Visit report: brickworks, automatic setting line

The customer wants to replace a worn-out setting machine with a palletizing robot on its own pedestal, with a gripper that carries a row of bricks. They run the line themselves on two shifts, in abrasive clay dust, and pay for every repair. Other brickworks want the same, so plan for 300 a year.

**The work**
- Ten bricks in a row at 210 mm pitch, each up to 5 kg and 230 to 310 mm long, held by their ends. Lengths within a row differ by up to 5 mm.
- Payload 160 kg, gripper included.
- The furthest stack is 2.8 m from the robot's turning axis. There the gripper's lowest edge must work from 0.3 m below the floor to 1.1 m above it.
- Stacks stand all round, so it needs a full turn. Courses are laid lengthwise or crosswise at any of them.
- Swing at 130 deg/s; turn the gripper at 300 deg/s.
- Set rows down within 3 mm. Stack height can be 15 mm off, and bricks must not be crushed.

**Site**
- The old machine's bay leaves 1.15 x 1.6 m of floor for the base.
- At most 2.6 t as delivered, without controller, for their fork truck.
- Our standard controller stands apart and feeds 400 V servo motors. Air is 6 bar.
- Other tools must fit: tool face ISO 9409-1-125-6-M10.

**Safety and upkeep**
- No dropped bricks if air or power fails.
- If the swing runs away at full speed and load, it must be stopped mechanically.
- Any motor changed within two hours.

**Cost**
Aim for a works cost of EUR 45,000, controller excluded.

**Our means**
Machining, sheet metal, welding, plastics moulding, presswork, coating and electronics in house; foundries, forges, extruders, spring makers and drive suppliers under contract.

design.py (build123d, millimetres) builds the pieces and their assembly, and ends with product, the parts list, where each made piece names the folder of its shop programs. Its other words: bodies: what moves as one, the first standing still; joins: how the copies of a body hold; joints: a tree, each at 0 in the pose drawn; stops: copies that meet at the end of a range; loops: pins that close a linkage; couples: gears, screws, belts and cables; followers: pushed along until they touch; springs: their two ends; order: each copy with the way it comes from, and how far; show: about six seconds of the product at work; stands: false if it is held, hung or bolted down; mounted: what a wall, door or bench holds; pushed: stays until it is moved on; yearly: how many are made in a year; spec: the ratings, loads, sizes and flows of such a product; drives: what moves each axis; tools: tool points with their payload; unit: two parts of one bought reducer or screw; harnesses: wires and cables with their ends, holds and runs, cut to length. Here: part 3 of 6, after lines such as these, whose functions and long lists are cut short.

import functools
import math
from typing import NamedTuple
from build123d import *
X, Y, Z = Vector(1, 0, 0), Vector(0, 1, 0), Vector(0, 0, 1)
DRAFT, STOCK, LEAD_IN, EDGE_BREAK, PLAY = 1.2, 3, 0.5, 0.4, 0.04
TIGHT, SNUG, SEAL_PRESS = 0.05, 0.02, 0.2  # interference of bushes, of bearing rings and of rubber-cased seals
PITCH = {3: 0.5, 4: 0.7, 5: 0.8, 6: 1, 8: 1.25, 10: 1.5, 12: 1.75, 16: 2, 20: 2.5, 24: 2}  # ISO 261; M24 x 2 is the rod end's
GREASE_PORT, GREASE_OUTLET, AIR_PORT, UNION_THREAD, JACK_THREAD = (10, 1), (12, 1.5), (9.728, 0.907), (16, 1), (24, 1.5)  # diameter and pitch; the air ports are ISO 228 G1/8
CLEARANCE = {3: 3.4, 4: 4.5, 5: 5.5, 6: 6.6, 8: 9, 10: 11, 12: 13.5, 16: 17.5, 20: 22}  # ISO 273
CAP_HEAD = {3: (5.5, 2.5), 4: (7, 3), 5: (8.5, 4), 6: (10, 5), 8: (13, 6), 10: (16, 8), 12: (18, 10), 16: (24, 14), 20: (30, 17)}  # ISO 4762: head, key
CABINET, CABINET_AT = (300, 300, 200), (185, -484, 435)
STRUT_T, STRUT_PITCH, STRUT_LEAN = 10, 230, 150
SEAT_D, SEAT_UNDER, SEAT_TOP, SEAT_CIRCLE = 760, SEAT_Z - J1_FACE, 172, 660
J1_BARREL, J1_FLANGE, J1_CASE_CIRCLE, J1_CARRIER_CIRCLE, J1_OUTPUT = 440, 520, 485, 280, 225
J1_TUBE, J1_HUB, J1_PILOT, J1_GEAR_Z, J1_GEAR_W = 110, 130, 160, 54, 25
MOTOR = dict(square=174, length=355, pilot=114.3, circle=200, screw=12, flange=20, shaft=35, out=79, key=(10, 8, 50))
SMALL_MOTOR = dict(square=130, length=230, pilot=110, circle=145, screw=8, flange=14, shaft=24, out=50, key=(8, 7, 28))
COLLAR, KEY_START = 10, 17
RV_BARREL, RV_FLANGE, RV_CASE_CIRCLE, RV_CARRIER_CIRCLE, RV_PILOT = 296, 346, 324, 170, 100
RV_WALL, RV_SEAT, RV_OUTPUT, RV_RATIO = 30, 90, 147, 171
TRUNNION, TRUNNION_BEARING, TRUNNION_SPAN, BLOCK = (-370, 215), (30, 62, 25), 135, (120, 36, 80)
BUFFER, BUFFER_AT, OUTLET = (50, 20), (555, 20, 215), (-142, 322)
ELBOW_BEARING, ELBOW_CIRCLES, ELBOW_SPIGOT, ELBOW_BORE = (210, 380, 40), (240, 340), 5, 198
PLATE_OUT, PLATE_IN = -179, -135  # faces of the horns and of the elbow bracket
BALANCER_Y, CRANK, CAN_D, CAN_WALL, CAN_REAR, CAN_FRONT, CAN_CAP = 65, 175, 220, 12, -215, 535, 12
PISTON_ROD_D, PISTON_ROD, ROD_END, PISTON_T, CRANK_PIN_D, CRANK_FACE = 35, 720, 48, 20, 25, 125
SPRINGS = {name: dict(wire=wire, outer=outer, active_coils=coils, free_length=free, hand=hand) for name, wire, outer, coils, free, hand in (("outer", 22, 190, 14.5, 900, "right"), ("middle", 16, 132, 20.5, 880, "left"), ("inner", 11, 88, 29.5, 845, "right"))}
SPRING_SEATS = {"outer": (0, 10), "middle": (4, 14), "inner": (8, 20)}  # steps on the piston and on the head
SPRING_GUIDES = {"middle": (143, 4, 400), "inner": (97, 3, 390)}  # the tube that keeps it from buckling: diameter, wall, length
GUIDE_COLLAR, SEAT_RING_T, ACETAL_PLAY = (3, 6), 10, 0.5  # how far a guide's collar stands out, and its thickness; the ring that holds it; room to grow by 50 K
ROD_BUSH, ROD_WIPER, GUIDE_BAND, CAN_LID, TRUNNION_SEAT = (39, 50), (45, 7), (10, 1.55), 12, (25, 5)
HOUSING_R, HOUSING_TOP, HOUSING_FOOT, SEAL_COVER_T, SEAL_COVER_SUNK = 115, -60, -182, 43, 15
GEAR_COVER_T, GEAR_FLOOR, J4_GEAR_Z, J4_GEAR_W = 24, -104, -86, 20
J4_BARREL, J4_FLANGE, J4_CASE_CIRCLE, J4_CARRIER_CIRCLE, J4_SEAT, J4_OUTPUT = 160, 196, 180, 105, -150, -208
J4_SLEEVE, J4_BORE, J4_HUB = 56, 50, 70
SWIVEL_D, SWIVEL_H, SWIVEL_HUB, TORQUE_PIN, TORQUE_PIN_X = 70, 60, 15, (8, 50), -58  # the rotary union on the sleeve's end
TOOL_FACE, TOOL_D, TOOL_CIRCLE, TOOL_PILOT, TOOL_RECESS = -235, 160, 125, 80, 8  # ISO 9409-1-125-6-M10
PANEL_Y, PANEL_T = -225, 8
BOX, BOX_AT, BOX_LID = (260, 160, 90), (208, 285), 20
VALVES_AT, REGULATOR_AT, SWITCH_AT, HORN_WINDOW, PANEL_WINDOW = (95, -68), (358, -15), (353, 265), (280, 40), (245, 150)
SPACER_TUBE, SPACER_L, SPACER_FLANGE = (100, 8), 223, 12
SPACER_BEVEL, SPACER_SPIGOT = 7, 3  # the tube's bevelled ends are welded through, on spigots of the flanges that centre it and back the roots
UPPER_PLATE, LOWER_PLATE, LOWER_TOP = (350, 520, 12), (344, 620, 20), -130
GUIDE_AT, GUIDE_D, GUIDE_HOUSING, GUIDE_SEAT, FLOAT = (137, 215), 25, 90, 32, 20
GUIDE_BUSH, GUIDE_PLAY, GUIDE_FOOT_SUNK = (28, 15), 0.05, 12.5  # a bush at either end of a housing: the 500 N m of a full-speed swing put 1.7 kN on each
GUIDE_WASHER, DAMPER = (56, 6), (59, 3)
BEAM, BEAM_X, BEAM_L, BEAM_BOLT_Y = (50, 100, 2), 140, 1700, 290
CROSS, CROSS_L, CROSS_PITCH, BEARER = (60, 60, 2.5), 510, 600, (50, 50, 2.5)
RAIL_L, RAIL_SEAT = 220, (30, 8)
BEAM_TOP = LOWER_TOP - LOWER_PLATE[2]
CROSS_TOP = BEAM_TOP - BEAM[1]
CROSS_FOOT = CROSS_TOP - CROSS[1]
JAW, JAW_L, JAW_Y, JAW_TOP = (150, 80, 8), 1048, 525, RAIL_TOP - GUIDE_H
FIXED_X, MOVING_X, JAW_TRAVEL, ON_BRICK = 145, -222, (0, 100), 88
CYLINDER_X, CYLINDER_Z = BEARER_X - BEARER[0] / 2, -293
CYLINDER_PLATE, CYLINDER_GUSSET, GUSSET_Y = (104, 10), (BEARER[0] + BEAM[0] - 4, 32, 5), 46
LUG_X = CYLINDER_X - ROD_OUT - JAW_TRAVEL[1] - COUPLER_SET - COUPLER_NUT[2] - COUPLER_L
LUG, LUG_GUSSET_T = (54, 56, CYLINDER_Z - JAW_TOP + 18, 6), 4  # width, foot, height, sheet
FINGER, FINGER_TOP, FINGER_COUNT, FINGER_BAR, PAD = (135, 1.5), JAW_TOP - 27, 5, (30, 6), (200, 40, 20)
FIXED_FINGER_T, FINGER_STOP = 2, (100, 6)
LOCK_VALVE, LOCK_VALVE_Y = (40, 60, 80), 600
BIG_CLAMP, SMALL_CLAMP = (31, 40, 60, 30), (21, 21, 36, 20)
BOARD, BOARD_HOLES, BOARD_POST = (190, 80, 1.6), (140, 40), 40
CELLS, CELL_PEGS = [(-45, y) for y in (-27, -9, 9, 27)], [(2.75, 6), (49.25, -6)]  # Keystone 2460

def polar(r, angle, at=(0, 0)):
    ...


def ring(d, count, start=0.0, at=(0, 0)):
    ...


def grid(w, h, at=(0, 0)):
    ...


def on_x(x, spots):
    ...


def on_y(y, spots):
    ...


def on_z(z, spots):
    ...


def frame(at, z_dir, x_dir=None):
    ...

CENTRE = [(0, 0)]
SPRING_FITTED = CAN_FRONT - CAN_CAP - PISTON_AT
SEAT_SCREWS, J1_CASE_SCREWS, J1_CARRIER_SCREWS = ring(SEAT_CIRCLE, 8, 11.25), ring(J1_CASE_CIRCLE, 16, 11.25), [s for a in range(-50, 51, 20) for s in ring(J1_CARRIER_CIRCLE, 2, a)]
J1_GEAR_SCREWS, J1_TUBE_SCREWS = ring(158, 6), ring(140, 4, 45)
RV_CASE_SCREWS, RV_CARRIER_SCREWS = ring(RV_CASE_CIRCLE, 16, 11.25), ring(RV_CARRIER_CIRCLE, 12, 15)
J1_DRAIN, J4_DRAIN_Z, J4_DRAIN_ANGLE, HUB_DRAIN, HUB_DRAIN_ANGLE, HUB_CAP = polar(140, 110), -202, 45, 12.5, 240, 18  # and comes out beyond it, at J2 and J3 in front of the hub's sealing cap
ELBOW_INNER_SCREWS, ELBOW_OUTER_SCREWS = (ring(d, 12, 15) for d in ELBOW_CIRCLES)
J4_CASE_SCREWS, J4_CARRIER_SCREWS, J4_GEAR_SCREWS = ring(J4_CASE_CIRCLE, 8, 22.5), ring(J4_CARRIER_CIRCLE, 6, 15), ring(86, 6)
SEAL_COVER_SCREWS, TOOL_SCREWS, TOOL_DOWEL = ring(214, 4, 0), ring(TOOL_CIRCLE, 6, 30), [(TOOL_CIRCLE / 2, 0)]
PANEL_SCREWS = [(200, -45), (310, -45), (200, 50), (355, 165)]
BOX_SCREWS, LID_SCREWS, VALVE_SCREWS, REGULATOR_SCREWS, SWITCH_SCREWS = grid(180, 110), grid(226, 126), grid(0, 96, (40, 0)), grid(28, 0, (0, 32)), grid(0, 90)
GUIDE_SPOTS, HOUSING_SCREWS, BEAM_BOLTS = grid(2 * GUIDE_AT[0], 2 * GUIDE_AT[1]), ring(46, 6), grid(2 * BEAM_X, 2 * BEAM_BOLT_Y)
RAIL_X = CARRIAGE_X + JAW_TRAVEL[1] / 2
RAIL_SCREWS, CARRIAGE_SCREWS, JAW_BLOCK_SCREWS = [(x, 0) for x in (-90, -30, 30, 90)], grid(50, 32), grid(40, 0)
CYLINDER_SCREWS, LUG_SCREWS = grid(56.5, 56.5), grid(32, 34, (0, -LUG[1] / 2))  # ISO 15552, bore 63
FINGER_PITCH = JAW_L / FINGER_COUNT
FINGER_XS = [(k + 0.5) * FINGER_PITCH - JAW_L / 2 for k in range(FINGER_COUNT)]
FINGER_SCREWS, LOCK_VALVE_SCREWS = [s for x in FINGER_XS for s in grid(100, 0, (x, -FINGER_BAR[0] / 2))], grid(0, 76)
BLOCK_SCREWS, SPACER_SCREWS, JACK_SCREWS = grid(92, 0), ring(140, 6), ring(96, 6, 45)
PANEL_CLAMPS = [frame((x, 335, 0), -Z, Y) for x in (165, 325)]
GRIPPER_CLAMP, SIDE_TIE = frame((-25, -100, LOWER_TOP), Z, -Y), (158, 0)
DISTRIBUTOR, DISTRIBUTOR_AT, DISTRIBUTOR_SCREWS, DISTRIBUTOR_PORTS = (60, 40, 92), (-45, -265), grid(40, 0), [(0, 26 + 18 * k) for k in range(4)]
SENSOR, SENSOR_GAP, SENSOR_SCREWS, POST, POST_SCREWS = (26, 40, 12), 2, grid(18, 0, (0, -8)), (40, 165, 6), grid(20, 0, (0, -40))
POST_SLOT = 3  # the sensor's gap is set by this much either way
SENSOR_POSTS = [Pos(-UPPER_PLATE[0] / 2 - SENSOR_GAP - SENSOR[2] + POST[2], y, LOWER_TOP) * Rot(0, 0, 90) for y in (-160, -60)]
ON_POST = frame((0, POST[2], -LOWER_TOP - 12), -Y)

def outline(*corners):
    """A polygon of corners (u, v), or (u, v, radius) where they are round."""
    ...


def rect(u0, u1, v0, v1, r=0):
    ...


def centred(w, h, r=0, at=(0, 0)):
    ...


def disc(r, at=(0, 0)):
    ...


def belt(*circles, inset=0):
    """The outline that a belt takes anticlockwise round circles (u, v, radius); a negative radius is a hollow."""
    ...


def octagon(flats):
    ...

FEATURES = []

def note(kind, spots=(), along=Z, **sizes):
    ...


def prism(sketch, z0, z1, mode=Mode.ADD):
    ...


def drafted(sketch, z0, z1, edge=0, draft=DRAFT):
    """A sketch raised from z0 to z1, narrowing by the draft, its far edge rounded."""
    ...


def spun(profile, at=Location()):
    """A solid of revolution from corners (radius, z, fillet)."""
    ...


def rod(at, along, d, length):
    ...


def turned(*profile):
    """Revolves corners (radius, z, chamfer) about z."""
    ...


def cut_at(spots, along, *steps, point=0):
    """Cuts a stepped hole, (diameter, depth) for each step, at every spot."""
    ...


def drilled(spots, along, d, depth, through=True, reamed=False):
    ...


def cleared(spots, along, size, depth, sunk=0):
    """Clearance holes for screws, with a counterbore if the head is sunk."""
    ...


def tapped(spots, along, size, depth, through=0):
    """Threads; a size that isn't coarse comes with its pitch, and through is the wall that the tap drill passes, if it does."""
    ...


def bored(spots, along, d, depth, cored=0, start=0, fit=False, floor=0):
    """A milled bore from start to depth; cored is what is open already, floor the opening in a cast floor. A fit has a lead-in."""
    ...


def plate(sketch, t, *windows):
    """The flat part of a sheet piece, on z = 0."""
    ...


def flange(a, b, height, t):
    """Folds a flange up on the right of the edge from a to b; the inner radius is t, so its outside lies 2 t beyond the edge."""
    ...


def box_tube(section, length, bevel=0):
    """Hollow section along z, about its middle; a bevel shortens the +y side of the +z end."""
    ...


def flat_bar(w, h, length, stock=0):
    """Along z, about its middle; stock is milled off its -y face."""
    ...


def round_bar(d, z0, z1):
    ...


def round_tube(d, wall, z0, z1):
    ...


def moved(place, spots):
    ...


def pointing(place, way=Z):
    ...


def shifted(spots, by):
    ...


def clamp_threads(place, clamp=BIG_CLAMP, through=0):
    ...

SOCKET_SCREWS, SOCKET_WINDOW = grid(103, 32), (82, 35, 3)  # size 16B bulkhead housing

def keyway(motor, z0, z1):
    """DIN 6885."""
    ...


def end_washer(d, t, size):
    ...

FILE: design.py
def make_tool_flange():
    """Its rim is a seal track too."""
    top, r, floor = J4_OUTPUT + 4, TOOL_D / 2, TOOL_FACE + TOOL_RECESS
    with BuildPart() as disc_:
        turned((J4_SLEEVE / 2, floor), (TOOL_PILOT / 2, floor), (TOOL_PILOT / 2, TOOL_FACE, LEAD_IN), (r, TOOL_FACE, 1), (r, top - 8), (r - 3.5, top), (70, top, LEAD_IN), (70, J4_OUTPUT), (J4_SLEEVE / 2, J4_OUTPUT, LEAD_IN))
        cleared(on_z(TOOL_FACE, J4_CARRIER_SCREWS), Z, 10, J4_OUTPUT - TOOL_FACE, sunk=12)
        tapped(on_z(TOOL_FACE, TOOL_SCREWS), Z, 10, 16)
        tapped(on_z(J4_OUTPUT, JACK_SCREWS), -Z, 6, 12, J4_OUTPUT - TOOL_FACE)
        drilled(on_z(TOOL_FACE, TOOL_DOWEL), Z, 10, 12, through=False, reamed=True)
    return disc_.part


def make_seal_cover():
    t = SEAL_COVER_T
    with BuildPart() as cover:
        turned((TOOL_D / 2 + 1.5, 0), (HOUSING_R, 0, 2), (HOUSING_R, t, 1), (J4_FLANGE / 2 + 1, t), (J4_FLANGE / 2 + 1, 14), (90, 14, LEAD_IN), (90, 2), (TOOL_D / 2 + 1.5, 2))
        cleared(on_z(0, SEAL_COVER_SCREWS), Z, 6, t, sunk=SEAL_COVER_SUNK)
        way = Vector(polar(1, J4_DRAIN_ANGLE))
        tapped([way * HOUSING_R + Z * (J4_DRAIN_Z - HOUSING_FOOT + t)], -way, GREASE_OUTLET, 14, HOUSING_R - J4_FLANGE / 2)
    return cover.part


# ---------------------------------------------------------------- balancer
CAN_BORE_R = CAN_D / 2 - CAN_WALL + 0.4
CAN_LID_SCREWS = ring(CAN_D - CAN_WALL, 16, 11.25)


def make_balancer_tube():
    """The trunnions stand in blind seats, and the bore is honed for the guide band once they are welded on."""
    with BuildPart() as tube:
        round_tube(CAN_D, CAN_WALL, CAN_REAR, CAN_FRONT)
        prism(disc(CAN_BORE_R), CAN_REAR, CAN_FRONT, Mode.SUBTRACT)
        for way in (X, -X):
            bored([way * CAN_D / 2], -way, *TRUNNION_SEAT)
        tapped(on_z(CAN_REAR, CAN_LID_SCREWS), Z, 6, 20)
    return tube.part


def make_trunnion():
    bore, _, width = TRUNNION_BEARING
    foot, shoulder, journal, pilot = CAN_D / 2, TRUNNION_SPAN - width / 2, (bore + SNUG) / 2, TRUNNION_SEAT[0] / 2 - PLAY
    tip = foot - TRUNNION_SEAT[1] + 0.5
    with BuildPart() as stub:
        turned((0, tip), (pilot, tip, LEAD_IN), (pilot, foot), (25, foot), (25, foot + 5, 1), (19, foot + 5), (19, shoulder, LEAD_IN), (journal, shoulder), (journal, shoulder + width, 1), (0, shoulder + width))
    return stub.part


def inside_spring(name):
    """Radius of the spigot that centres it."""
    return SPRINGS[name]["outer"] / 2 - SPRINGS[name]["wire"] - 1


GUIDE_FEET = {"middle": SEAT_RING_T - SPRING_SEATS["outer"][1] - CAN_CAP, "inner": SEAT_RING_T - SPRING_SEATS["middle"][1] - CAN_CAP}


def make_balancer_head():
    r, bore, boss, end = CAN_BORE_R - PLAY, ROD_BUSH[0] / 2, inside_spring("inner"), -ROD_BUSH[1] - 2
    wide, narrow = (d / 2 - wall - 0.3 for d, wall, _ in SPRING_GUIDES.values())
    (outer, middle), inner = GUIDE_FEET.values(), -CAN_CAP - SPRING_SEATS["inner"][1]
    wiper, floor = ROD_WIPER[0] / 2, 10 - ROD_WIPER[1]
    with BuildPart() as head:
        turned(
            (bore, end, LEAD_IN), (boss, end, 3), (boss, inner), (narrow, inner, LEAD_IN), (narrow, middle), (wide, middle, LEAD_IN), (wide, outer), (r, outer, 1), (r, 0),
            (CAN_D / 2, 0), (CAN_D / 2, 10, 2), (wiper, 10, LEAD_IN), (wiper, floor), (bore, floor, LEAD_IN),
        )
    return head.part


def spring_guide(name):
    (d, wall, length), (out, t) = SPRING_GUIDES[name], GUIDE_COLLAR
    with BuildPart() as guide:
        turned((d / 2 - wall, -length), (d / 2, -length, 1.5), (d / 2, -t), (d / 2 + out, -t), (d / 2 + out, 0), (d / 2 - wall, 0))
    return guide.part


def seat_ring(name, d):
    """The next larger spring presses it on the head, and its recess shuts in the collar of a guide."""
    bore, (out, t) = SPRING_GUIDES[name][0] / 2 + ACETAL_PLAY, GUIDE_COLLAR
    with BuildPart() as seat:
        turned((bore, -SEAT_RING_T, LEAD_IN), (d / 2, -SEAT_RING_T, LEAD_IN), (d / 2, 0, LEAD_IN), (bore + out, 0), (bore + out, -t - 0.2), (bore, -t - 0.2, LEAD_IN))
    return seat.part


def make_outer_seat_ring():
    return seat_ring("middle", 2 * CAN_BORE_R - 0.8)


def make_middle_seat_ring():
    d, wall, _ = SPRING_GUIDES["middle"]
    return seat_ring("inner", d - 2 * wall - 0.6)


def make_middle_spring_guide():
    return spring_guide("middle")


def make_inner_spring_guide():
    return spring_guide("inner")


def make_balancer_lid():
    """Screwed on, so that band and guides can be renewed under a press. A jacking screw in place of the breather takes the springs' load off the crank pin."""
    r = CAN_BORE_R - 0.2
    with BuildPart() as lid:
        turned((0, -CAN_LID), (CAN_D / 2, -CAN_LID, LEAD_IN), (CAN_D / 2, 0, LEAD_IN), (r, 0), (r, 5, 1), (0, 5))
        tapped([(0, 0, -CAN_LID)], Z, JACK_THREAD, CAN_LID + 5, CAN_LID + 5)
        cleared(on_z(-CAN_LID, CAN_LID_SCREWS), Z, 6, CAN_LID)
    return lid.part


def make_piston():
    r, (width, depth) = CAN_BORE_R - 0.5, GUIDE_BAND
    (outer, middle, inner), (_, low, high) = map(inside_spring, SPRINGS), (step for step, _ in SPRING_SEATS.values())
    with BuildPart() as piston:
        turned(
            (11, -PISTON_T), (r, -PISTON_T, 1), (r, 0, 1), (outer, 0), (outer, low, 1), (middle, low), (middle, high, 1), (inner, high), (inner, high + 6, 1),
            ((PISTON_ROD_D + PLAY) / 2, high + 6, LEAD_IN), ((PISTON_ROD_D + PLAY) / 2, 0), (11, 0),
        )
        note("recess", r=CAN_BORE_R - depth, ends=(-(PISTON_T + width) / 2, -(PISTON_T - width) / 2))
        prism(disc(CAN_BORE_R) - disc(CAN_BORE_R - depth), -(PISTON_T + width) / 2, -(PISTON_T - width) / 2, Mode.SUBTRACT)
    return piston.part


def make_piston_rod():
    with BuildPart() as bar:
        round_bar(PISTON_ROD_D, 0, PISTON_ROD)
        tapped([(0, 0, 0)], Z, 20, 36)
        tapped([(0, 0, PISTON_ROD)], -Z, 24, 48)
    return bar.part


def make_crank_pin():
    """Tight in the rod end's ball, so that only the lined sphere slides."""
    r = CRANK_PIN_D / 2
    with BuildPart() as pin:
        turned((0, -6), (28, -6, 1), (28, 0), (r, 0), (r, 125, 1.5), (0, 125))
        cleared(on_z(-6, grid(42, 0)), Z, 6, 6)
    return pin.part


CRANK_SPACER = 11


def make_crank_spacer():
    bore = CRANK_PIN_D / 2 + 0.1
    with BuildPart() as spacer:
        turned((bore, 0, LEAD_IN), (16, 0, LEAD_IN), (16, CRANK_SPACER, LEAD_IN), (bore, CRANK_SPACER, LEAD_IN))
    return spacer.part


def make_trunnion_block():
    (w, t, h), (_, outer, width) = BLOCK, TRUNNION_BEARING
    with BuildPart() as block:
        flat_bar(w, h, t)
        bored([(0, 0, t / 2)], -Z, outer - 8, t + 0.5)
        bored([(0, 0, t / 2)], -Z, outer - SNUG, (t + width) / 2, outer - 8, fit=True)
        cleared(on_y(h / 2, BLOCK_SCREWS), -Y, 16, h)
    return block.part


# ---------------------------------------------------------------- valve panel and gripper
def make_valve_panel():
    t = PANEL_T
    with BuildPart() as panel:
        plate(outline((-66, -75, 12), (20, -125, 12), (175, -125, 8), (175, -68, 8), (385, -68, 8), (385, 40, 8), (378, 366, 10), (25, 366, 10), (25, -22, 8), (-66, -22, 10)), t, disc(26, PANEL_WINDOW))
        cleared(on_z(0, PANEL_SCREWS), Z, 8, t)
        tapped(on_z(t, shifted(BOX_SCREWS, BOX_AT) + shifted(VALVE_SCREWS, VALVES_AT) + shifted(REGULATOR_SCREWS, REGULATOR_AT) + shifted(SWITCH_SCREWS, SWITCH_AT)), -Z, 5, t, t)
        for place in PANEL_CLAMPS:
            clamp_threads(place, SMALL_CLAMP, t)
    return panel.part


def make_panel_post():
    with BuildPart() as post:
        round_tube(20, 5, 0, PLATE_OUT - PANEL_Y)
    return post.part


def spacer_flange():
    bore, pilot = SPACER_TUBE[0] / 2 - 20, (TOOL_PILOT - PLAY) / 2
    seat, top = SPACER_TUBE[0] / 2 - SPACER_TUBE[1] - 0.2, SPACER_FLANGE + SPACER_SPIGOT
    turned((bore, -5, 1), (pilot, -5, LEAD_IN), (pilot, 0), (TOOL_D / 2, 0, LEAD_IN), (TOOL_D / 2, SPACER_FLANGE, 1), (seat, SPACER_FLANGE), (seat, top, LEAD_IN), (bore, top, 1))


def make_spacer_head():
    with BuildPart() as head:
        spacer_flange()
        cleared(on_z(0, TOOL_SCREWS), Z, 10, SPACER_FLANGE)
        drilled(on_z(0, TOOL_DOWEL), Z, 10, SPACER_FLANGE, reamed=True)
    return head.part


def make_spacer_foot():
    with BuildPart() as foot:
        spacer_flange()
        tapped(on_z(0, SPACER_SCREWS), Z, 10, SPACER_FLANGE, SPACER_FLANGE)
        cleared(on_z(0, TOOL_SCREWS), Z, 12, SPACER_FLANGE)  # for the driver
    return foot.part


def make_spacer_tube():
    (d, wall), low, high = SPACER_TUBE, SPACER_FLANGE, SPACER_L - SPACER_FLANGE
    with BuildPart() as tube:
        turned((d / 2 - wall, low), (d / 2, low, SPACER_BEVEL), (d / 2, high, SPACER_BEVEL), (d / 2 - wall, high))
    return tube.part

def make_upper_plate():
    w, l, t = UPPER_PLATE
    with BuildPart() as upper:
        plate(centred(w, l, 35), t, disc(TOOL_PILOT / 2 - 2), *(disc(GUIDE_SEAT / 2 - 2, s) for s in GUIDE_SPOTS))
        bored(on_z(0, CENTRE), Z, TOOL_PILOT, t + 0.5, TOOL_PILOT - 4, fit=True)
        bored(on_z(0, GUIDE_SPOTS), Z, GUIDE_SEAT, t + 0.5, GUIDE_SEAT - 4, fit=True)
        cleared(on_z(0, SPACER_SCREWS), Z, 10, t)
        cleared(on_z(t, [s for guide in GUIDE_SPOTS for s in shifted(HOUSING_SCREWS, guide)]), -Z, 5, t, sunk=5.5)
    return upper.part


def make_guide_housing():
    bore, r, seat, t = GUIDE_BUSH[0] / 2, GUIDE_WASHER[0] / 2, (GUIDE_SEAT - PLAY) / 2, UPPER_PLATE[2]
    with BuildPart() as housing:
        turned((bore, -GUIDE_HOUSING, LEAD_IN), (r, -GUIDE_HOUSING, 2), (r, -t), (seat, -t), (seat, -0.5, LEAD_IN), (bore, -0.5, LEAD_IN))
        tapped(on_z(-t, HOUSING_SCREWS), -Z, 5, 16)
    return housing.part


def make_guide_pin():
    """Ground where it runs in its bushes."""
    r, collar, top = (GUIDE_D - GUIDE_PLAY) / 2, -GUIDE_HOUSING - FLOAT, DAMPER[1]
    with BuildPart() as pin:
        turned((0, LOWER_TOP), (20, LOWER_TOP, LEAD_IN), (20, collar, LEAD_IN), (r, collar), (r, top, 1), (0, top))
        tapped([(0, 0, top)], -Z, 10, 20)
        tapped([(0, 0, LOWER_TOP)], Z, 12, 21)
    return pin.part


def make_guide_washer():
    return end_washer(*GUIDE_WASHER, 10)


def make_lower_plate():
    w, l, t = LOWER_PLATE
    with BuildPart() as lower:
        plate(centred(w, l, 3), t, rect(-100, 100, -70, 265, 30))  # the window saves weight
        cleared(on_z(0, BEAM_BOLTS), Z, 10, t)
        cleared(on_z(0, GUIDE_SPOTS), Z, 12, t, sunk=GUIDE_FOOT_SUNK)
        clamp_threads(Pos(0, 0, -BEAM_TOP) * GRIPPER_CLAMP, SMALL_CLAMP)
        cleared(on_z(0, shifted(DISTRIBUTOR_SCREWS, DISTRIBUTOR_AT)), Z, 6, t)
        tapped([s for post in SENSOR_POSTS for s in moved(Pos(0, 0, -BEAM_TOP) * post, on_z(0, POST_SCREWS))], -Z, 6, t, t)
        tapped(on_z(t, [SIDE_TIE]), -Z, 3, 8)
    return lower.part


def make_air_distributor():
    """Four passages from the hoses of the wrist to those of the cylinders."""
    w, t, h = DISTRIBUTOR
    with BuildPart() as block:
        note("sawn", section=dict(type="rect", w=w, h=t), ends=(0, h))
        prism(centred(w, t), 0, h)
        tapped(on_y(-t / 2, DISTRIBUTOR_PORTS), Y, AIR_PORT, 12, t)
        tapped(on_y(t / 2, DISTRIBUTOR_PORTS), -Y, AIR_PORT, 12)
        tapped(on_z(0, DISTRIBUTOR_SCREWS), Z, 6, 14)
    return block.part


def make_sensor_post():
    """Holds a sensor before the edge of the upper plate, which it loses when the bricks touch down."""
    w, h, t = POST
    slots = [belt((x, y - POST_SLOT, CLEARANCE[6] / 2), (x, y + POST_SLOT, CLEARANCE[6] / 2)) for x, y in POST_SCREWS]
    with BuildPart() as post:
        plate(outline((-w / 2, -56, 4), (w / 2, -56, 4), (w / 2, 0), (-w / 2, 0)), t, *slots)
        flange((w / 2, 0), (-w / 2, 0), h, t)
        tapped(moved(ON_POST, on_z(0, SENSOR_SCREWS)), Y, 3, t, t)
    return post.part


TIE_Y, BEAM_SLEEVE = 400, (20, 4)


def make_gripper_beam():
    with BuildPart() as beam:
        box_tube(BEAM, BEAM_L)
        drilled(on_y(BEAM[1] / 2, grid(0, 2 * BEAM_BOLT_Y)), -Y, BEAM_SLEEVE[0] + 0.25, BEAM[1])
        tapped(on_y(BEAM[1] / 2, grid(0, 2 * TIE_Y)), -Y, 3, BEAM[2], BEAM[2])
    return beam.part


def make_beam_cap():
    w, h, t = BEAM
    with BuildPart() as cap:
        plate(centred(w - t, h - t, 1.5 * t), t)
    return cap.part


BEARER_L = CROSS_PITCH + CROSS[0] - BEARER[1] / 2
BEARER_Y = JAW_Y - BEARER[1] / 4


def make_cylinder_bearer():
    with BuildPart() as tube:
        box_tube(BEARER, BEARER_L, bevel=45)
        tapped(on_y(BEARER[1] / 2, shifted(LOCK_VALVE_SCREWS, (0, LOCK_VALVE_Y - BEARER_Y))), -Y, 4, BEARER[2], BEARER[2])
    return tube.part


def make_beam_sleeve():
    """Keeps a bolt from crushing the beam."""
    with BuildPart() as sleeve:
        round_tube(*BEAM_SLEEVE, 0, BEAM[1])
    return sleeve.part


def make_cross_tube():
    with BuildPart() as tube:
        box_tube(CROSS, CROSS_L)
        tapped(on_y(-CROSS[1] / 2, [(0, RAIL_X + x) for x, _ in RAIL_SCREWS]), Y, 5, CROSS[2], CROSS[2])
    return tube.part


WELD_STOCK, JAW_BLOCK_H = 2, CROSS_FOOT - JAW_TOP


def make_rail_seat():
    """All four, and the jaw blocks, are milled and tapped in one set-up on the welded frame."""
    w, t = RAIL_SEAT
    with BuildPart() as seat:
        flat_bar(w, t, RAIL_L, WELD_STOCK)
        tapped(on_y(-t / 2, [(0, x) for x, _ in RAIL_SCREWS]), Y, 5, t, t)
    return seat.part


def make_jaw_block():
    with BuildPart() as block:
        flat_bar(60, JAW_BLOCK_H, 45, WELD_STOCK)
        tapped(on_y(-JAW_BLOCK_H / 2, JAW_BLOCK_SCREWS), Y, 8, 20)
    return block.part


def jaw_angle():
    w, h, t = JAW
    note("sawn", section=dict(type="angle", w=h, h=w, wall=t), ends=(-JAW_L / 2, JAW_L / 2))
    prism(outline((0, 0), (h, 0), (h, t), (t, t), (t, w), (0, w)), -JAW_L / 2, JAW_L / 2)
    tapped(on_y(0, [(JAW_TOP - FINGER_TOP - z, y) for y, z in FINGER_SCREWS]), Y, 8, t, t)


def under_cross_tubes(spots):
    return on_x(0, [s for k in (-1, 1) for s in shifted(spots, (JAW[0] / 2, k * CROSS_PITCH / 2))])


def make_fixed_jaw():
    with BuildPart() as jaw:
        jaw_angle()
        cleared(under_cross_tubes(JAW_BLOCK_SCREWS), X, 8, JAW[2])
    return jaw.part


def make_moving_jaw():
    with BuildPart() as jaw:
        jaw_angle()
        cleared(under_cross_tubes(CARRIAGE_SCREWS), X, 5, JAW[2])
        cleared(on_x(0, [(LUG_X + LUG[3] - MOVING_X - v, u) for u, v in LUG_SCREWS]), X, 6, JAW[2])
    return jaw.part


def finger_plate(t):
    """A leaf and a pad for each brick; at their share of the cylinder's force two facing leaves give 7 mm."""
    h, root = FINGER[0], -FINGER_BAR[0]
    slits = [c for middle in FINGER_XS[1:] for x in [middle - FINGER_PITCH / 2] for c in ((x - 2, -h), (x - 2, root, 2), (x + 2, root, 2), (x + 2, -h))]
    with BuildPart() as fingers:
        plate(outline((-JAW_L / 2, -h, 3), *slits, (JAW_L / 2, -h, 3), (JAW_L / 2, 0, 3), (-JAW_L / 2, 0, 3)), t)
        cleared(on_z(0, FINGER_SCREWS), Z, 8, t)
    return fingers.part


def make_finger_plate():
    return finger_plate(FINGER[1])


def make_fixed_finger_plate():
    """It bends over the edge of its jaw; a lone brick with the whole 1680 N stresses a leaf to 760 MPa."""
    return finger_plate(FIXED_FINGER_T)


def make_finger_stop():
    """Stands behind the finger bar. A leaf of the moving jaw meets it at 470 N, and its stress stays under 530 MPa."""
    (h, t), root = FINGER_STOP, -FINGER_BAR[0]
    teeth = [c for x in FINGER_XS for c in ((x - 75, root, 10), (x - 25, -h, 8), (x + 25, -h, 8), (x + 75, root, 10))]
    with BuildPart() as comb:
        plate(outline((-JAW_L / 2, root, 3), *teeth, (JAW_L / 2, root, 3), (JAW_L / 2, 0, 3), (-JAW_L / 2, 0, 3)), t)
        cleared(on_z(0, FINGER_SCREWS), Z, 8, t)
    return comb.part


def make_finger_bar():
    w, t = FINGER_BAR
    with BuildPart() as bar:
        flat_bar(w, t, JAW_L)
        cleared(on_y(-t / 2, [(0, x) for x, _ in FINGER_SCREWS]), Y, 8, t)
    return bar.part


def make_jaw_pad():
    with BuildPart() as pad:
        flat_bar(PAD[1], PAD[2], PAD[0])
    return pad.part


def make_cylinder_plate():
    w, t = CYLINDER_PLATE
    with BuildPart() as bracket:
        plate(rect(-w / 2, w / 2, -40, CROSS_TOP + BEARER[1] - 8 - CYLINDER_Z, 5), t, disc(23))
        cleared(on_z(0, CYLINDER_SCREWS), Z, 8, t)
    return bracket.part


def gusset(length, height, t):
    with BuildPart() as rib:
        plate(outline((0, 0), (length, 0), (length, 8, 3), (8, height, 3), (0, height)), t)
    return rib.part


def make_cylinder_gusset():
    """One at either side of a cylinder ties its plate to the webs of the bearer and the beam."""
    return gusset(*CYLINDER_GUSSET)


def make_jaw_lug():
    w, foot, h, t = LUG
    with BuildPart() as lug:
        plate(rect(-w / 2, w / 2, -foot, 0), t)
        flange((w / 2, 0), (-w / 2, 0), h, t)
        cleared([(0, t, CYLINDER_Z - JAW_TOP)], Y, 12, t)
        tapped(on_z(0, LUG_SCREWS), Z, 6, t, t)
    return lug.part


def make_lug_gusset():
    _, foot, h, t = LUG
    return gusset(foot + 1.5 * t, h - t, LUG_GUSSET_T)


def circuit_board(pegs=()):
    with BuildPart() as board:
        prism(centred(*BOARD[:2]), 0, BOARD[2])
        drilled(on_z(0, grid(*BOARD_HOLES)), Z, 3.2, BOARD[2])
        if pegs:
            drilled(on_z(0, pegs), Z, 2.65, BOARD[2])
    return board.part


def make_valve_board():
    return circuit_board()


def make_battery_board():
    return circuit_board([s for cell in CELLS for s in shifted(CELL_PEGS, cell)])


def fitted_length(name):
    return SPRING_FITTED - sum(SPRING_SEATS[name])


def coil(name):
    r = SPRINGS[name]["outer"] / 2
    with BuildPart() as spring:
        prism(disc(r), 0, fitted_length(name))
        prism(disc(r - SPRINGS[name]["wire"]), 0, fitted_length(name), Mode.SUBTRACT)
    return spring.part


def make_balancer_spring():
    return coil("outer")


def make_middle_spring():
    return coil("middle")


def make_inner_spring():
    return coil("inner")


# ---------------------------------------------------------------- bought parts
THREADS = {}
SOCKET_OUT, PLUG_TAIL = 18, 45


def unit(make):
    """Builds a bought part once, and keeps its threads for the parts list."""

    @functools.cache
    def built(*sizes):
        first = len(FEATURES)
        part = make(*sizes)
        THREADS[id(part)] = [{"male": f.kind == "stud", "d": f.sizes["d"], "pitch": f.sizes.get("pitch") or PITCH[f.sizes["d"]], "from": list(s), "to": list(s + f.along * f.sizes["depth"])} for f in FEATURES[first:] if f.kind in ("thread", "stud") for s in f.spots]
        return part

    return built


def stud(at, along, d, length, pitch=None):
    note("stud", [at], along, d=d, depth=length, pitch=pitch)
    add(rod(at, along, d, length))


def fine_thread(spots, along, d, length, pitch):
    note("thread", spots, along, d=d, depth=length, pitch=pitch)
    cut_at(spots, along, (d, length))


def hexagon(flats):
    return outline(*ring(flats / math.cos(math.pi / 6), 6))


def seal_groove(bore, cord, z, way):
    add(spun([(bore / 2 - 0.4, z), (bore / 2 + cord + 0.5, z), (bore / 2 + cord + 0.5, z + way * 0.8 * cord), (bore / 2 - 0.4, z + way * 0.8 * cord)]), mode=Mode.SUBTRACT)


@functools.cache
def make_screw(standard, size, length):
    with BuildPart() as screw:
        if standard == "ISO4762":
            (head, key), high = CAP_HEAD[size], size
            turned((0, -length), (size / 2, -length, 0.5), (size / 2, 0), (head / 2, 0), (head / 2, high, size / 10), (0, high))
        elif standard == "ISO4026":
            key, high = size / 2, 0
            turned((0, -length), (size / 2, -length, size / 10), (size / 2, 0), (0, 0))
        else:
            (head, key), high = {6: (10.5, 4), 8: (14, 5), 10: (17.5, 6)}[size], 0.55 * size
            add(spun([(0, -length), (size / 2, -length), (size / 2, 0), (head / 2, 0), (head / 2, high, 0.9 * high), (0, high)]))
        prism(hexagon(key), high / 2 if high else -key, high, Mode.SUBTRACT)
    return screw.part


@unit
def make_nut(size, flats, high, pitch):
    with BuildPart() as nut:
        prism(hexagon(flats), 0, high)
        fine_thread([(0, 0, 0)], Z, size, high, pitch)
    return nut.part


@functools.cache
def make_ring(bore, outer, width):
    """A bush, washer or sealing cap."""
    with BuildPart() as part:
        turned((bore / 2, 0), (outer / 2, 0), (outer / 2, width), (bore / 2, width))
    return part.part


@functools.cache
def make_circlip(groove, width):
    with BuildPart() as clip:
        add(make_ring(groove - 10, groove, width))
        prism(rect(0, groove, -4, 4), 0, width, Mode.SUBTRACT)
    return clip.part


def make_guide_band():
    width, t = GUIDE_BAND
    with BuildPart() as band:
        add(make_ring(2 * (CAN_BORE_R - t), 2 * CAN_BORE_R - 0.1, width - 0.3))
        prism(rect(0, CAN_D, -2, 2), 0, width, Mode.SUBTRACT)
    return band.part


@functools.cache
def make_lip_seal(shaft, bore, width):
    outer = bore + SEAL_PRESS
    with BuildPart() as seal:
        turned((shaft / 2 + 1.5, 0), (outer / 2, 0), (outer / 2, width), (outer / 2 - 2, width), (outer / 2 - 2, 2), (shaft / 2 + 3, 2), (shaft / 2 + 3, width - 1), (shaft / 2, width - 1), (shaft / 2, width - 3))
    return seal.part


@functools.cache
def make_o_ring(bore, cord):
    with BuildPart() as seal:
        Torus((bore + cord) / 2, cord / 2)
    return seal.part


def race(size, outer):
    """One ring of a rolling bearing; the inner one carries the rollers' envelope."""
    bore, outside, w = size
    mid, rib, gap = (bore + outside) / 4 - (outside - bore) / 20, (outside - bore) / 10, 0.03 * outer
    edge = outside / 2 if outer else bore / 2
    turned((edge, 0, 0.3), (mid + gap, 0), (mid + gap, w / 4 - gap), (mid + rib + gap, w / 4 - gap), (mid + rib + gap, 3 * w / 4 + gap), (mid + gap, 3 * w / 4 + gap), (mid + gap, w), (edge, w, 0.3))


@functools.cache
def make_race(size, outer):
    with BuildPart() as part:
        race(size, outer)
    return part.part


@unit
def make_elbow_race(outer):
    w = ELBOW_BEARING[2]
    with BuildPart() as part:
        race(ELBOW_BEARING, outer)
        if outer:
            tapped(on_z(w, ELBOW_OUTER_SCREWS), -Z, 12, 30, w)
        else:
            cleared(on_z(w, ELBOW_INNER_SCREWS), -Z, 12, w)
    return part.part


MOTORS = {"large": MOTOR, "small": SMALL_MOTOR}
MOTOR_RING, CASE_RING, CARRIER_RING, J1_RING, J4_CASE_RING, J4_CARRIER_RING, FLANGE_RING, DRAIN_RING = (118, 3), (300, 2.5), (118, 3), (445, 3), (163, 2), (70, 2), (125, 2), (14, 2)


def motor_stations(motor):
    """z of the brake's front, the pulse coder's foot, the power socket and the coder's socket."""
    foot = -round(0.83 * motor["length"])
    return foot + 50, foot, foot + 62, (foot - motor["length"]) / 2 + 1


@unit
def make_stator(size):
    m = MOTORS[size]
    half, (brake, foot, power, _) = m["square"] / 2, motor_stations(m)
    with BuildPart() as stator:
        prism(centred(m["square"], m["square"], 14), -m["flange"], 0)
        prism(octagon(m["square"] - 2), brake, -m["flange"])
        prism(disc((m["pilot"] - PLAY) / 2), 0, 5)
        add(rod((1 - half, 0, power), -X, 34, 7))
        stud((-half - 6, 0, power), -X, 23, SOCKET_OUT - 6, 1)
        neck, core = m["shaft"] / 2 + 4.03, 0.3 * m["square"] + 1
        add(spun([(0, 5), (neck, 5), (neck, -30), (core, -30), (core, brake + 15), (neck, brake + 15), (neck, brake), (0, brake)]), mode=Mode.SUBTRACT)
        seal_groove(*MOTOR_RING, 0, -1)
        cleared(on_z(0, ring(m["circle"], 4, 45)), -Z, m["screw"], m["flange"])
    return stator.part


@unit
def make_rotor(size):
    m = MOTORS[size]
    r, core, (brake, foot, *_), (w, h, length) = m["shaft"] / 2, 0.3 * m["square"], motor_stations(m), m["key"]
    with BuildPart() as rotor:
        turned((0, foot + 4), (r + 4, foot + 4), (r + 4, brake + 15.1), (core, brake + 15.1), (core, -30.1), (r + 4, -30.1), (r + 4, COLLAR), (r, COLLAR), (r, m["out"], 1), (0, m["out"]))
        prism(rect(r + 3 - h, r + 1, -w / 2, w / 2), KEY_START, KEY_START + length, Mode.SUBTRACT)
        tapped([(0, 0, m["out"])], -Z, m["screw"], 24)
    return rotor.part


@unit
def make_brake(size):
    m = MOTORS[size]
    brake, foot, *_ = motor_stations(m)
    with BuildPart() as housing:
        prism(octagon(m["square"] - 4), foot, brake)
        prism(disc(m["shaft"] / 2 + 4.5), foot, brake, Mode.SUBTRACT)
    return housing.part


@unit
def make_pulse_coder(size):
    m = MOTORS[size]
    half, (_, foot, _, socket) = m["square"] / 2, motor_stations(m)
    with BuildPart() as cap:
        prism(octagon(m["square"] - 2), 8 - m["length"], foot)
        add(drafted(octagon(m["square"] - 14), 8 - m["length"], -m["length"], 3, 5))
        add(rod((0, 0, -m["length"]), Z, 12, 1), mode=Mode.SUBTRACT)
        prism(octagon(m["square"]) - octagon(m["square"] - 5), 20 - m["length"], 22 - m["length"], Mode.SUBTRACT)
        prism(rect(-half - 5, 4 - half, -20, 20, 2), 8 - m["length"], foot)
        add(rod((1 - half, 0, socket), -X, 28, 7))
        stud((-half - 6, 0, socket), -X, 23, SOCKET_OUT - 6, 1)
    return cap.part


@functools.cache
def make_key(size):
    m = MOTORS[size]
    w, h, length = m["key"]
    with BuildPart() as key:
        prism(rect(m["shaft"] / 2 + 3 - h, m["shaft"] / 2 + 3, -w / 2, w / 2), KEY_START, KEY_START + length)
    return key.part


@unit
def make_angled_plug(thread, d, reach):
    """On its socket along z; the cable leaves toward +x."""
    with BuildPart() as plug:
        turned((0, 0), (d / 2 + 2, 0, 1), (d / 2 + 2, 18, 1), (d / 2, 18), (d / 2, reach + d / 2, d / 4), (0, reach + d / 2))
        add([rod((0, 0, reach), X, d - 6, PLUG_TAIL), rod((PLUG_TAIL - 18, 0, reach), X, d - 2, 14)])
        fine_thread([(0, 0, 0)], Z, thread, 12, 1)
    return plug.part


def plug_places(size):
    """Frames of a motor's power plug and pulse coder plug."""
    x, (*_, power, coder) = -MOTORS[size]["square"] / 2 - 6, motor_stations(MOTORS[size])
    return [frame((x, 0, power), -X, Z if size == "large" else -Y), frame((x, 0, coder), -X, -Y)]


def disc_room(z0, z1, r, post_r, ways, face, hub_r):
    """The grease's way into a reducer: along its three cranks, and between its discs round the carrier's posts"""
    prism(disc(r).cut(disc(hub_r), *(disc(r / 8, s) for s in ring(2 * post_r, 3, 60))).face(), z0, z1, Mode.SUBTRACT)
    for spot in ways:
        prism(disc(r / 12, spot), min(face, z0), max(face, z1), Mode.SUBTRACT)


@unit
def make_rv_case():
    barrel, rim = (RV_BARREL - PLAY) / 2, RV_FLANGE / 2
    with BuildPart() as case:
        turned((125.05, 62), (barrel, 62, 1), (barrel, RV_SEAT), (rim, RV_SEAT, 1), (rim, RV_SEAT + 30, 1), (barrel, RV_SEAT + 30), (barrel, 140, 1), (125.05, 140), (125.05, 116.95), (118.05, 116.95), (118.05, 85.05), (125.05, 85.05))
        seal_groove(*CASE_RING, RV_SEAT, 1)
        tapped(on_z(RV_SEAT, RV_CASE_SCREWS), Z, 12, 30, 30)
    return case.part


@unit
def make_rv_carrier():
    pilot = (RV_PILOT - PLAY) / 2
    with BuildPart() as carrier:
        turned((27, RV_WALL + 6), (114, RV_WALL + 6, 2), (114, 63), (125, 63), (125, 85), (118, 85), (118, 117), (125, 117), (125, RV_OUTPUT, 1), (pilot, RV_OUTPUT), (pilot, RV_OUTPUT + 6, 1), (27, RV_OUTPUT + 6))
        seal_groove(*CARRIER_RING, RV_OUTPUT, -1)
        tapped(on_z(RV_OUTPUT, RV_CARRIER_SCREWS), -Z, 16, 30)
        disc_room(98, 102, 119, 70, ring(190, 3), RV_WALL, 1)
    return carrier.part


@unit
def make_rv_input():
    bore, end = MOTOR["shaft"] / 2, MOTOR["out"] + 1
    with BuildPart() as gear:
        turned((bore, COLLAR, 1), (26, COLLAR), (26, 95), (16, 100), (16, 120), (20, 120), (20, 140), (6.75, 140), (6.75, end), (bore, end))
        keyway(MOTOR, COLLAR, end)
    return gear.part


@unit
def make_j1_case():
    barrel, rim = (J1_BARREL - PLAY) / 2, J1_FLANGE / 2
    with BuildPart() as case:
        turned((185.05, 128), (barrel, 128, 1), (barrel, SEAT_TOP), (rim, SEAT_TOP, 1), (rim, SEAT_TOP + 30, 1), (barrel, SEAT_TOP + 30), (barrel, 216, 1), (185.05, 216), (185.05, 189.95), (175.05, 189.95), (175.05, 155.05), (185.05, 155.05))
        seal_groove(*J1_RING, SEAT_TOP, 1)
        cleared(on_z(SEAT_TOP, J1_CASE_SCREWS), Z, 12, 30)
    return case.part


@unit
def make_j1_carrier():
    with BuildPart() as carrier:
        turned((J1_HUB / 2 + 0.05, 105), (185, 105, 2), (185, 155), (175, 155), (175, 190), (185, 190), (185, J1_OUTPUT, 1), (J1_TUBE / 2 + 0.05, J1_OUTPUT, 1), (J1_TUBE / 2 + 0.05, 150.1), (J1_HUB / 2 + 0.05, 150.1))
        seal_groove(*CARRIER_RING, J1_OUTPUT, -1)
        tapped(on_z(J1_OUTPUT, J1_CARRIER_SCREWS), -Z, 16, 30)
        tapped(on_z(J1_OUTPUT, J1_TUBE_SCREWS), -Z, 6, 14)
        disc_room(170, 174, 176, 110, ring(280, 3, 50), 100, J1_HUB / 2 + 10)
        cut_at(on_z(J1_OUTPUT, [J1_DRAIN]), -Z, (DRAIN_RING[0] + 2 * DRAIN_RING[1] + 0.2, 0.8 * DRAIN_RING[1]), (10, J1_OUTPUT - 172))
    return carrier.part


@unit
def make_j1_input():
    hub, bore, top = (J1_HUB + SNUG) / 2, J1_TUBE / 2 + 2, J1_GEAR_Z + J1_GEAR_W
    with BuildPart() as sleeve:
        turned((bore, 22), (hub, 22, 1), (hub, top), (90, top), (90, top + 16), (hub, top + 16), (hub, 150), (bore, 150))
        tapped(on_z(top, J1_GEAR_SCREWS), Z, 8, 16, 16)
    return sleeve.part


@unit
def make_j4_case():
    barrel, rim = (J4_BARREL - PLAY) / 2, J4_FLANGE / 2
    with BuildPart() as case:
        turned((66.05, -200), (barrel, -200, 1), (barrel, J4_SEAT - 22), (rim, J4_SEAT - 22), (rim, J4_SEAT, 1), (barrel, J4_SEAT), (barrel, -122, 1), (66.05, -122), (66.05, -145.05), (62.05, -145.05), (62.05, -174.95), (66.05, -174.95))
        seal_groove(*J4_CASE_RING, J4_SEAT, -1)
        cleared(on_z(J4_SEAT, J4_CASE_SCREWS), -Z, 8, 22)
    return case.part


@unit
def make_j4_carrier():
    with BuildPart() as carrier:
        turned((29, J4_OUTPUT), (70 - PLAY / 2, J4_OUTPUT, 1), (70 - PLAY / 2, -201), (66, -201), (66, -175), (62, -175), (62, -145), (66, -145), (66, -124), (60, -124), (60, -104), (J4_HUB / 2 + 0.05, -104), (J4_HUB / 2 + 0.05, -132.1), (29, -132.1))
        seal_groove(*J4_CARRIER_RING, J4_OUTPUT, 1)
        seal_groove(*FLANGE_RING, J4_OUTPUT, 1)  # grease stands at both edges of this face, and the flange's holes lie between the two rings
        tapped(on_z(J4_OUTPUT, J4_CARRIER_SCREWS), Z, 10, 22)
        disc_room(-162, -159, 63, 45, ring(104, 3), -100, 35)
        way = Vector(polar(1, 105))
        add([rod(way * 52 + Z * (J4_DRAIN_Z - 2), Z, 8, 43), rod(way * 52 + Z * J4_DRAIN_Z, way, 3.5, 20)], mode=Mode.SUBTRACT)
    return carrier.part


@unit
def make_j4_input():
    hub = (J4_HUB + SNUG) / 2
    with BuildPart() as sleeve:
        turned((29, -132), (hub, -132), (hub, J4_GEAR_Z - 12), (50, J4_GEAR_Z - 12), (50, J4_GEAR_Z), (hub, J4_GEAR_Z), (hub, HOUSING_TOP + 10, 1), (29, HOUSING_TOP + 10))
        tapped(on_z(J4_GEAR_Z, J4_GEAR_SCREWS), -Z, 5, 12, 12)
    return sleeve.part


@unit
def make_rod_end():
    with BuildPart() as head:
        add(rod((-8.5, 0, 0), X, 64, 17))
        stud((0, 0, -28), -Z, 24, 62)
        add(spun([(0, -9), (17.53, -9), (17.53, -5.03), (19.53, -5.03), (19.53, 5.03), (17.53, 5.03), (17.53, 9), (0, 9)], frame((0, 0, 0), X)), mode=Mode.SUBTRACT)
    return head.part


def make_rod_end_ball():
    bore = (CRANK_PIN_D - SNUG) / 2
    with BuildPart() as ball:
        turned((bore, -10), (17.5, -10), (17.5, -5), (19.5, -5), (19.5, 5), (17.5, 5), (17.5, 10), (bore, 10))
    return ball.part


@unit
def make_buffer():
    with BuildPart() as buffer:
        turned((0, 0), (BUFFER[0] / 2, 0), (BUFFER[0] / 2, BUFFER[1], 2), (0, BUFFER[1]))
        stud((0, 0, 0), -Z, 10, 15)
    return buffer.part


@unit
def make_fitting(thread, pitch, depth, flats, d, length, bore):
    """A gland, grease nipple, breather or air union, its thread toward -z."""
    with BuildPart() as fitting:
        prism(hexagon(flats), 0, 6)
        turned((0, 6), (d / 2, 6), (d / 2, length, d / 6), (0, length))
        stud((0, 0, 0), -Z, thread, depth, pitch)
        prism(disc(bore / 2), -depth, length, Mode.SUBTRACT)
    return fitting.part


@unit
def make_grease_plug():  # its thread is tapered and seals by itself
    with BuildPart() as plug:
        stud((0, 0, -1), -Z, GREASE_OUTLET[0], 10, GREASE_OUTLET[1])
        prism(hexagon(6), -6, 0, Mode.SUBTRACT)
    return plug.part


def clamp_height(clamp):
    return clamp[1] + math.ceil(clamp[0] / 2) + 7


@unit
def make_clamp(clamp, threaded=False):
    """A threaded clamp is drawn shut from behind its seat."""
    (bore, z, pitch, width), height = clamp, clamp_height(clamp)
    with BuildPart() as body:
        prism(centred(width, pitch + 20, 6), 0, height)
        add(rod((-width, 0, z), X, bore, 2 * width), mode=Mode.SUBTRACT)
        cleared(on_z(0, grid(0, pitch)), Z, 6, height - 8 * threaded)
        if threaded:
            tapped(on_z(height, grid(0, pitch)), -Z, 6, 8, 8)
    return body.part


def make_tie_mount():
    with BuildPart() as mount:
        prism(rect(-7, 24, -7, 7, 2), 0, 3)
        prism(rect(10, 24, -7, 7, 2), 3, 9)
        prism(rect(14, 20, -7, 7), 3, 6.5, Mode.SUBTRACT)
        cleared(on_z(0, CENTRE), Z, 3, 3)
    return mount.part


SOCKET_BACK = -62


def make_base_socket():
    """The controller's hood goes on from +z and locks on the pegs; the back shell passes through the plate, and its split entry seals and grips each cable in a grommet of its own."""
    with BuildPart() as socket:
        prism(centred(114, 44, 4), 0, 4)
        prism(centred(93, 43, 4), 4, 26)
        add([rod((x, -26, 16), Y, 7, 52) for x in (-22, 22)])
        prism(centred(85, 36, 2), 12, 26, Mode.SUBTRACT)
        prism(centred(72, 28, 2), 12, 32)
        prism(centred(80, 34, 3), SOCKET_BACK + 17, 0)
        prism(centred(78, 32, 3), SOCKET_BACK, SOCKET_BACK + 17)
        cut_at(on_z(SOCKET_BACK, [s for k in range(-3, 4) for s in grid(0, 13, (10.5 * k, 0))]), Z, (7.5, 3))
        cleared(on_z(0, SOCKET_SCREWS), Z, 4, 4)
    return socket.part


CONDUIT_BEND, CONDUIT_COLLAR, CONDUIT_GRIP = 48, 4, 20
CONDUIT_MOUTH = frame((CONDUIT_BEND, 0, CONDUIT_COLLAR + CONDUIT_BEND), X)


@unit
def make_conduit_elbow():
    """Its thread points toward -z, its mouth toward +x."""
    with BuildPart() as elbow:
        prism(disc(27), 0, CONDUIT_COLLAR)
        stud((0, 0, 0), -Z, 32, 12, 1.5)
        prism(disc(13), -12, CONDUIT_COLLAR, Mode.SUBTRACT)
        revolve(Pos(0, 0, CONDUIT_COLLAR) * (disc(24) - disc(20)), Axis((CONDUIT_BEND, 0, CONDUIT_COLLAR), Y), 90)
    return elbow.part


SWIVEL_BORE, SWIVEL_FOOT, SWIVEL_SIDE = J4_SLEEVE + TIGHT + PLAY, 4.5, SWIVEL_D / 2 + 12
STATOR_PORTS, STATOR_LEAD, ROTOR_PORTS = grid(20, 20, (0, 27)), (0, 54), ring(32, 4, 45)
SWIVEL_SCREW = (6, 10)
SWIVEL_SCREWS = [frame((*polar((J4_SLEEVE + TIGHT) / 2 + SWIVEL_SCREW[1], a), 5 - SWIVEL_HUB), (*polar(1, a), 0), Z) for a in (-20, -110)]


def swivel_shaft(play=0):
    return spun([(0, 0), (22 + play, 0), (22 + play, 20 - play), (26 + play, 20 - play), (26 + play, 45 + play), (22 + play, 45 + play), (22 + play, SWIVEL_H + play), (0, SWIVEL_H + play)])


@unit
def make_union_rotor():
    """Its hub sits on the end of the J4 sleeve, into which its ports and leads point."""
    with BuildPart() as rotor:
        turned((0, 0), (SWIVEL_BORE / 2, 0), (SWIVEL_BORE / 2, -SWIVEL_HUB, LEAD_IN), (SWIVEL_D / 2 + 3, -SWIVEL_HUB, 1), (SWIVEL_D / 2 + 3, SWIVEL_FOOT - 0.5, 1), (0, SWIVEL_FOOT - 0.5))
        add([swivel_shaft(), *(rod(s, -Z, 13, 12) for s in on_z(0, ROTOR_PORTS + CENTRE))])
        for place in SWIVEL_SCREWS:
            fine_thread([place.position], pointing(place, -Z), SWIVEL_SCREW[0], SWIVEL_SCREW[1] + 0.5, PITCH[SWIVEL_SCREW[0]])
    return rotor.part


def make_union_stator():
    """Its fork straddles a pin in the gear cover."""
    half = TORQUE_PIN[0] / 2 + 0.03
    with BuildPart() as stator:
        turned((0, SWIVEL_FOOT), (SWIVEL_D / 2, SWIVEL_FOOT), (SWIVEL_D / 2, SWIVEL_FOOT + SWIVEL_H, 4), (0, SWIVEL_FOOT + SWIVEL_H))
        prism(rect(-20, 20, -SWIVEL_D / 2 - 2, 0, 2), SWIVEL_FOOT, SWIVEL_FOOT + SWIVEL_H)
        prism(rect(TORQUE_PIN_X - 8, 0, -11, 11, 3) - rect(TORQUE_PIN_X - 9, TORQUE_PIN_X + 6, -half, half), SWIVEL_FOOT, SWIVEL_FOOT + 6)
        add([rod(s, Y, 13, 12) for s in on_y(-SWIVEL_SIDE, [*STATOR_PORTS, STATOR_LEAD])])
        add(swivel_shaft(0.03), mode=Mode.SUBTRACT)
    return stator.part


def enclosure(size, depth, wall, screws, screw):
    """An open box with four posts for a board."""
    prism(centred(*size[:2], 6), 0, depth)
    prism(centred(size[0] - 2 * wall, size[1] - 2 * wall, 3), wall, depth, Mode.SUBTRACT)
    add([rod(s, Z, 7, BOARD_POST) for s in on_z(wall, grid(*BOARD_HOLES))])
    tapped(on_z(wall + BOARD_POST, grid(*BOARD_HOLES)), -Z, 3, 8)
    cleared(on_z(0, screws), Z, screw, wall)

BOX_WALL, GLAND_Z, CABINET_WALL, DOOR_T, DOOR_SWITCH = 4, 50, 2, 18, (-35, 0)
BOX_GLANDS = [frame((x, way * BOX[1] / 2, GLAND_Z), Y * way) for x, way in ((-10, -1), (-60, -1), (82, 1), (-72, 1), (4, 1))]
CABINET_GLANDS = [frame((x, -CABINET[1] / 2, GLAND_Z), -Y) for x in (35, -35)]


@unit
def make_valve_box():
    depth = BOX[2] - BOX_LID
    with BuildPart() as box:
        enclosure(BOX, depth, BOX_WALL, BOX_SCREWS, 5)
        add([drafted(centred(28, 28, 5, s), BOX_WALL, depth, 0, 0) for s in LID_SCREWS])
        tapped(on_z(depth, LID_SCREWS), -Z, 6, 14)
        for place in BOX_GLANDS:
            fine_thread([place.position], pointing(place, -Z), 16, BOX_WALL, 1.5)
    return box.part


def make_box_lid():
    with BuildPart() as lid:
        add(drafted(centred(*BOX[:2], 6), 0, BOX_LID, 3))
        prism(centred(BOX[0] - 2 * BOX_WALL, BOX[1] - 2 * BOX_WALL, 3), 0, BOX_LID - BOX_WALL, Mode.SUBTRACT)
        add([drafted(centred(28, 28, 5, s), 0, BOX_LID - 2, 0, 0) for s in LID_SCREWS])
        cleared(on_z(BOX_LID, LID_SCREWS), -Z, 6, BOX_LID, sunk=7)
    return lid.part


@unit
def make_cabinet():
    with BuildPart() as box:
        enclosure(CABINET, CABINET[2] - DOOR_T, CABINET_WALL, grid(STRUT_PITCH, STRUT_PITCH), 8)
        prism(rect(-60, 60, -CABINET[1] / 2 + 1, -CABINET[1] / 2 + 5), 25, 75)
        fine_thread([place.position for place in CABINET_GLANDS], Y, 16, 5, 1.5)
    return box.part


def make_cabinet_door():
    with BuildPart() as door:
        add(drafted(centred(CABINET[0] - 2, CABINET[1] - 2, 6), 0, DOOR_T, 3, 0))
        prism(centred(CABINET[0] - 8, CABINET[1] - 8, 3), 0, DOOR_T - CABINET_WALL, Mode.SUBTRACT)
        prism(centred(28, 36, 5, (-115, -10)), DOOR_T, DOOR_T + 4)
        prism(disc(8, (-115, -10)), DOOR_T + 1, DOOR_T + 4, Mode.SUBTRACT)
        drilled(on_z(DOOR_T, [DOOR_SWITCH]), -Z, 22.5, CABINET_WALL)
    return door.part


@unit
def make_stop_switch():
    with BuildPart() as switch:
        prism(centred(32, 62, 4, (0, 12)), 0, 3)
        prism(disc(15), 3, 12)
        prism(centred(8, 34, 3), 12, 28)
        stud((0, 0, 0), -Z, 22, 14, 1)
        prism(centred(14, 16), -45, -14)
    return switch.part


VALVE_PORTS = [(22, y) for y in (-30, -10, 10, 30)]
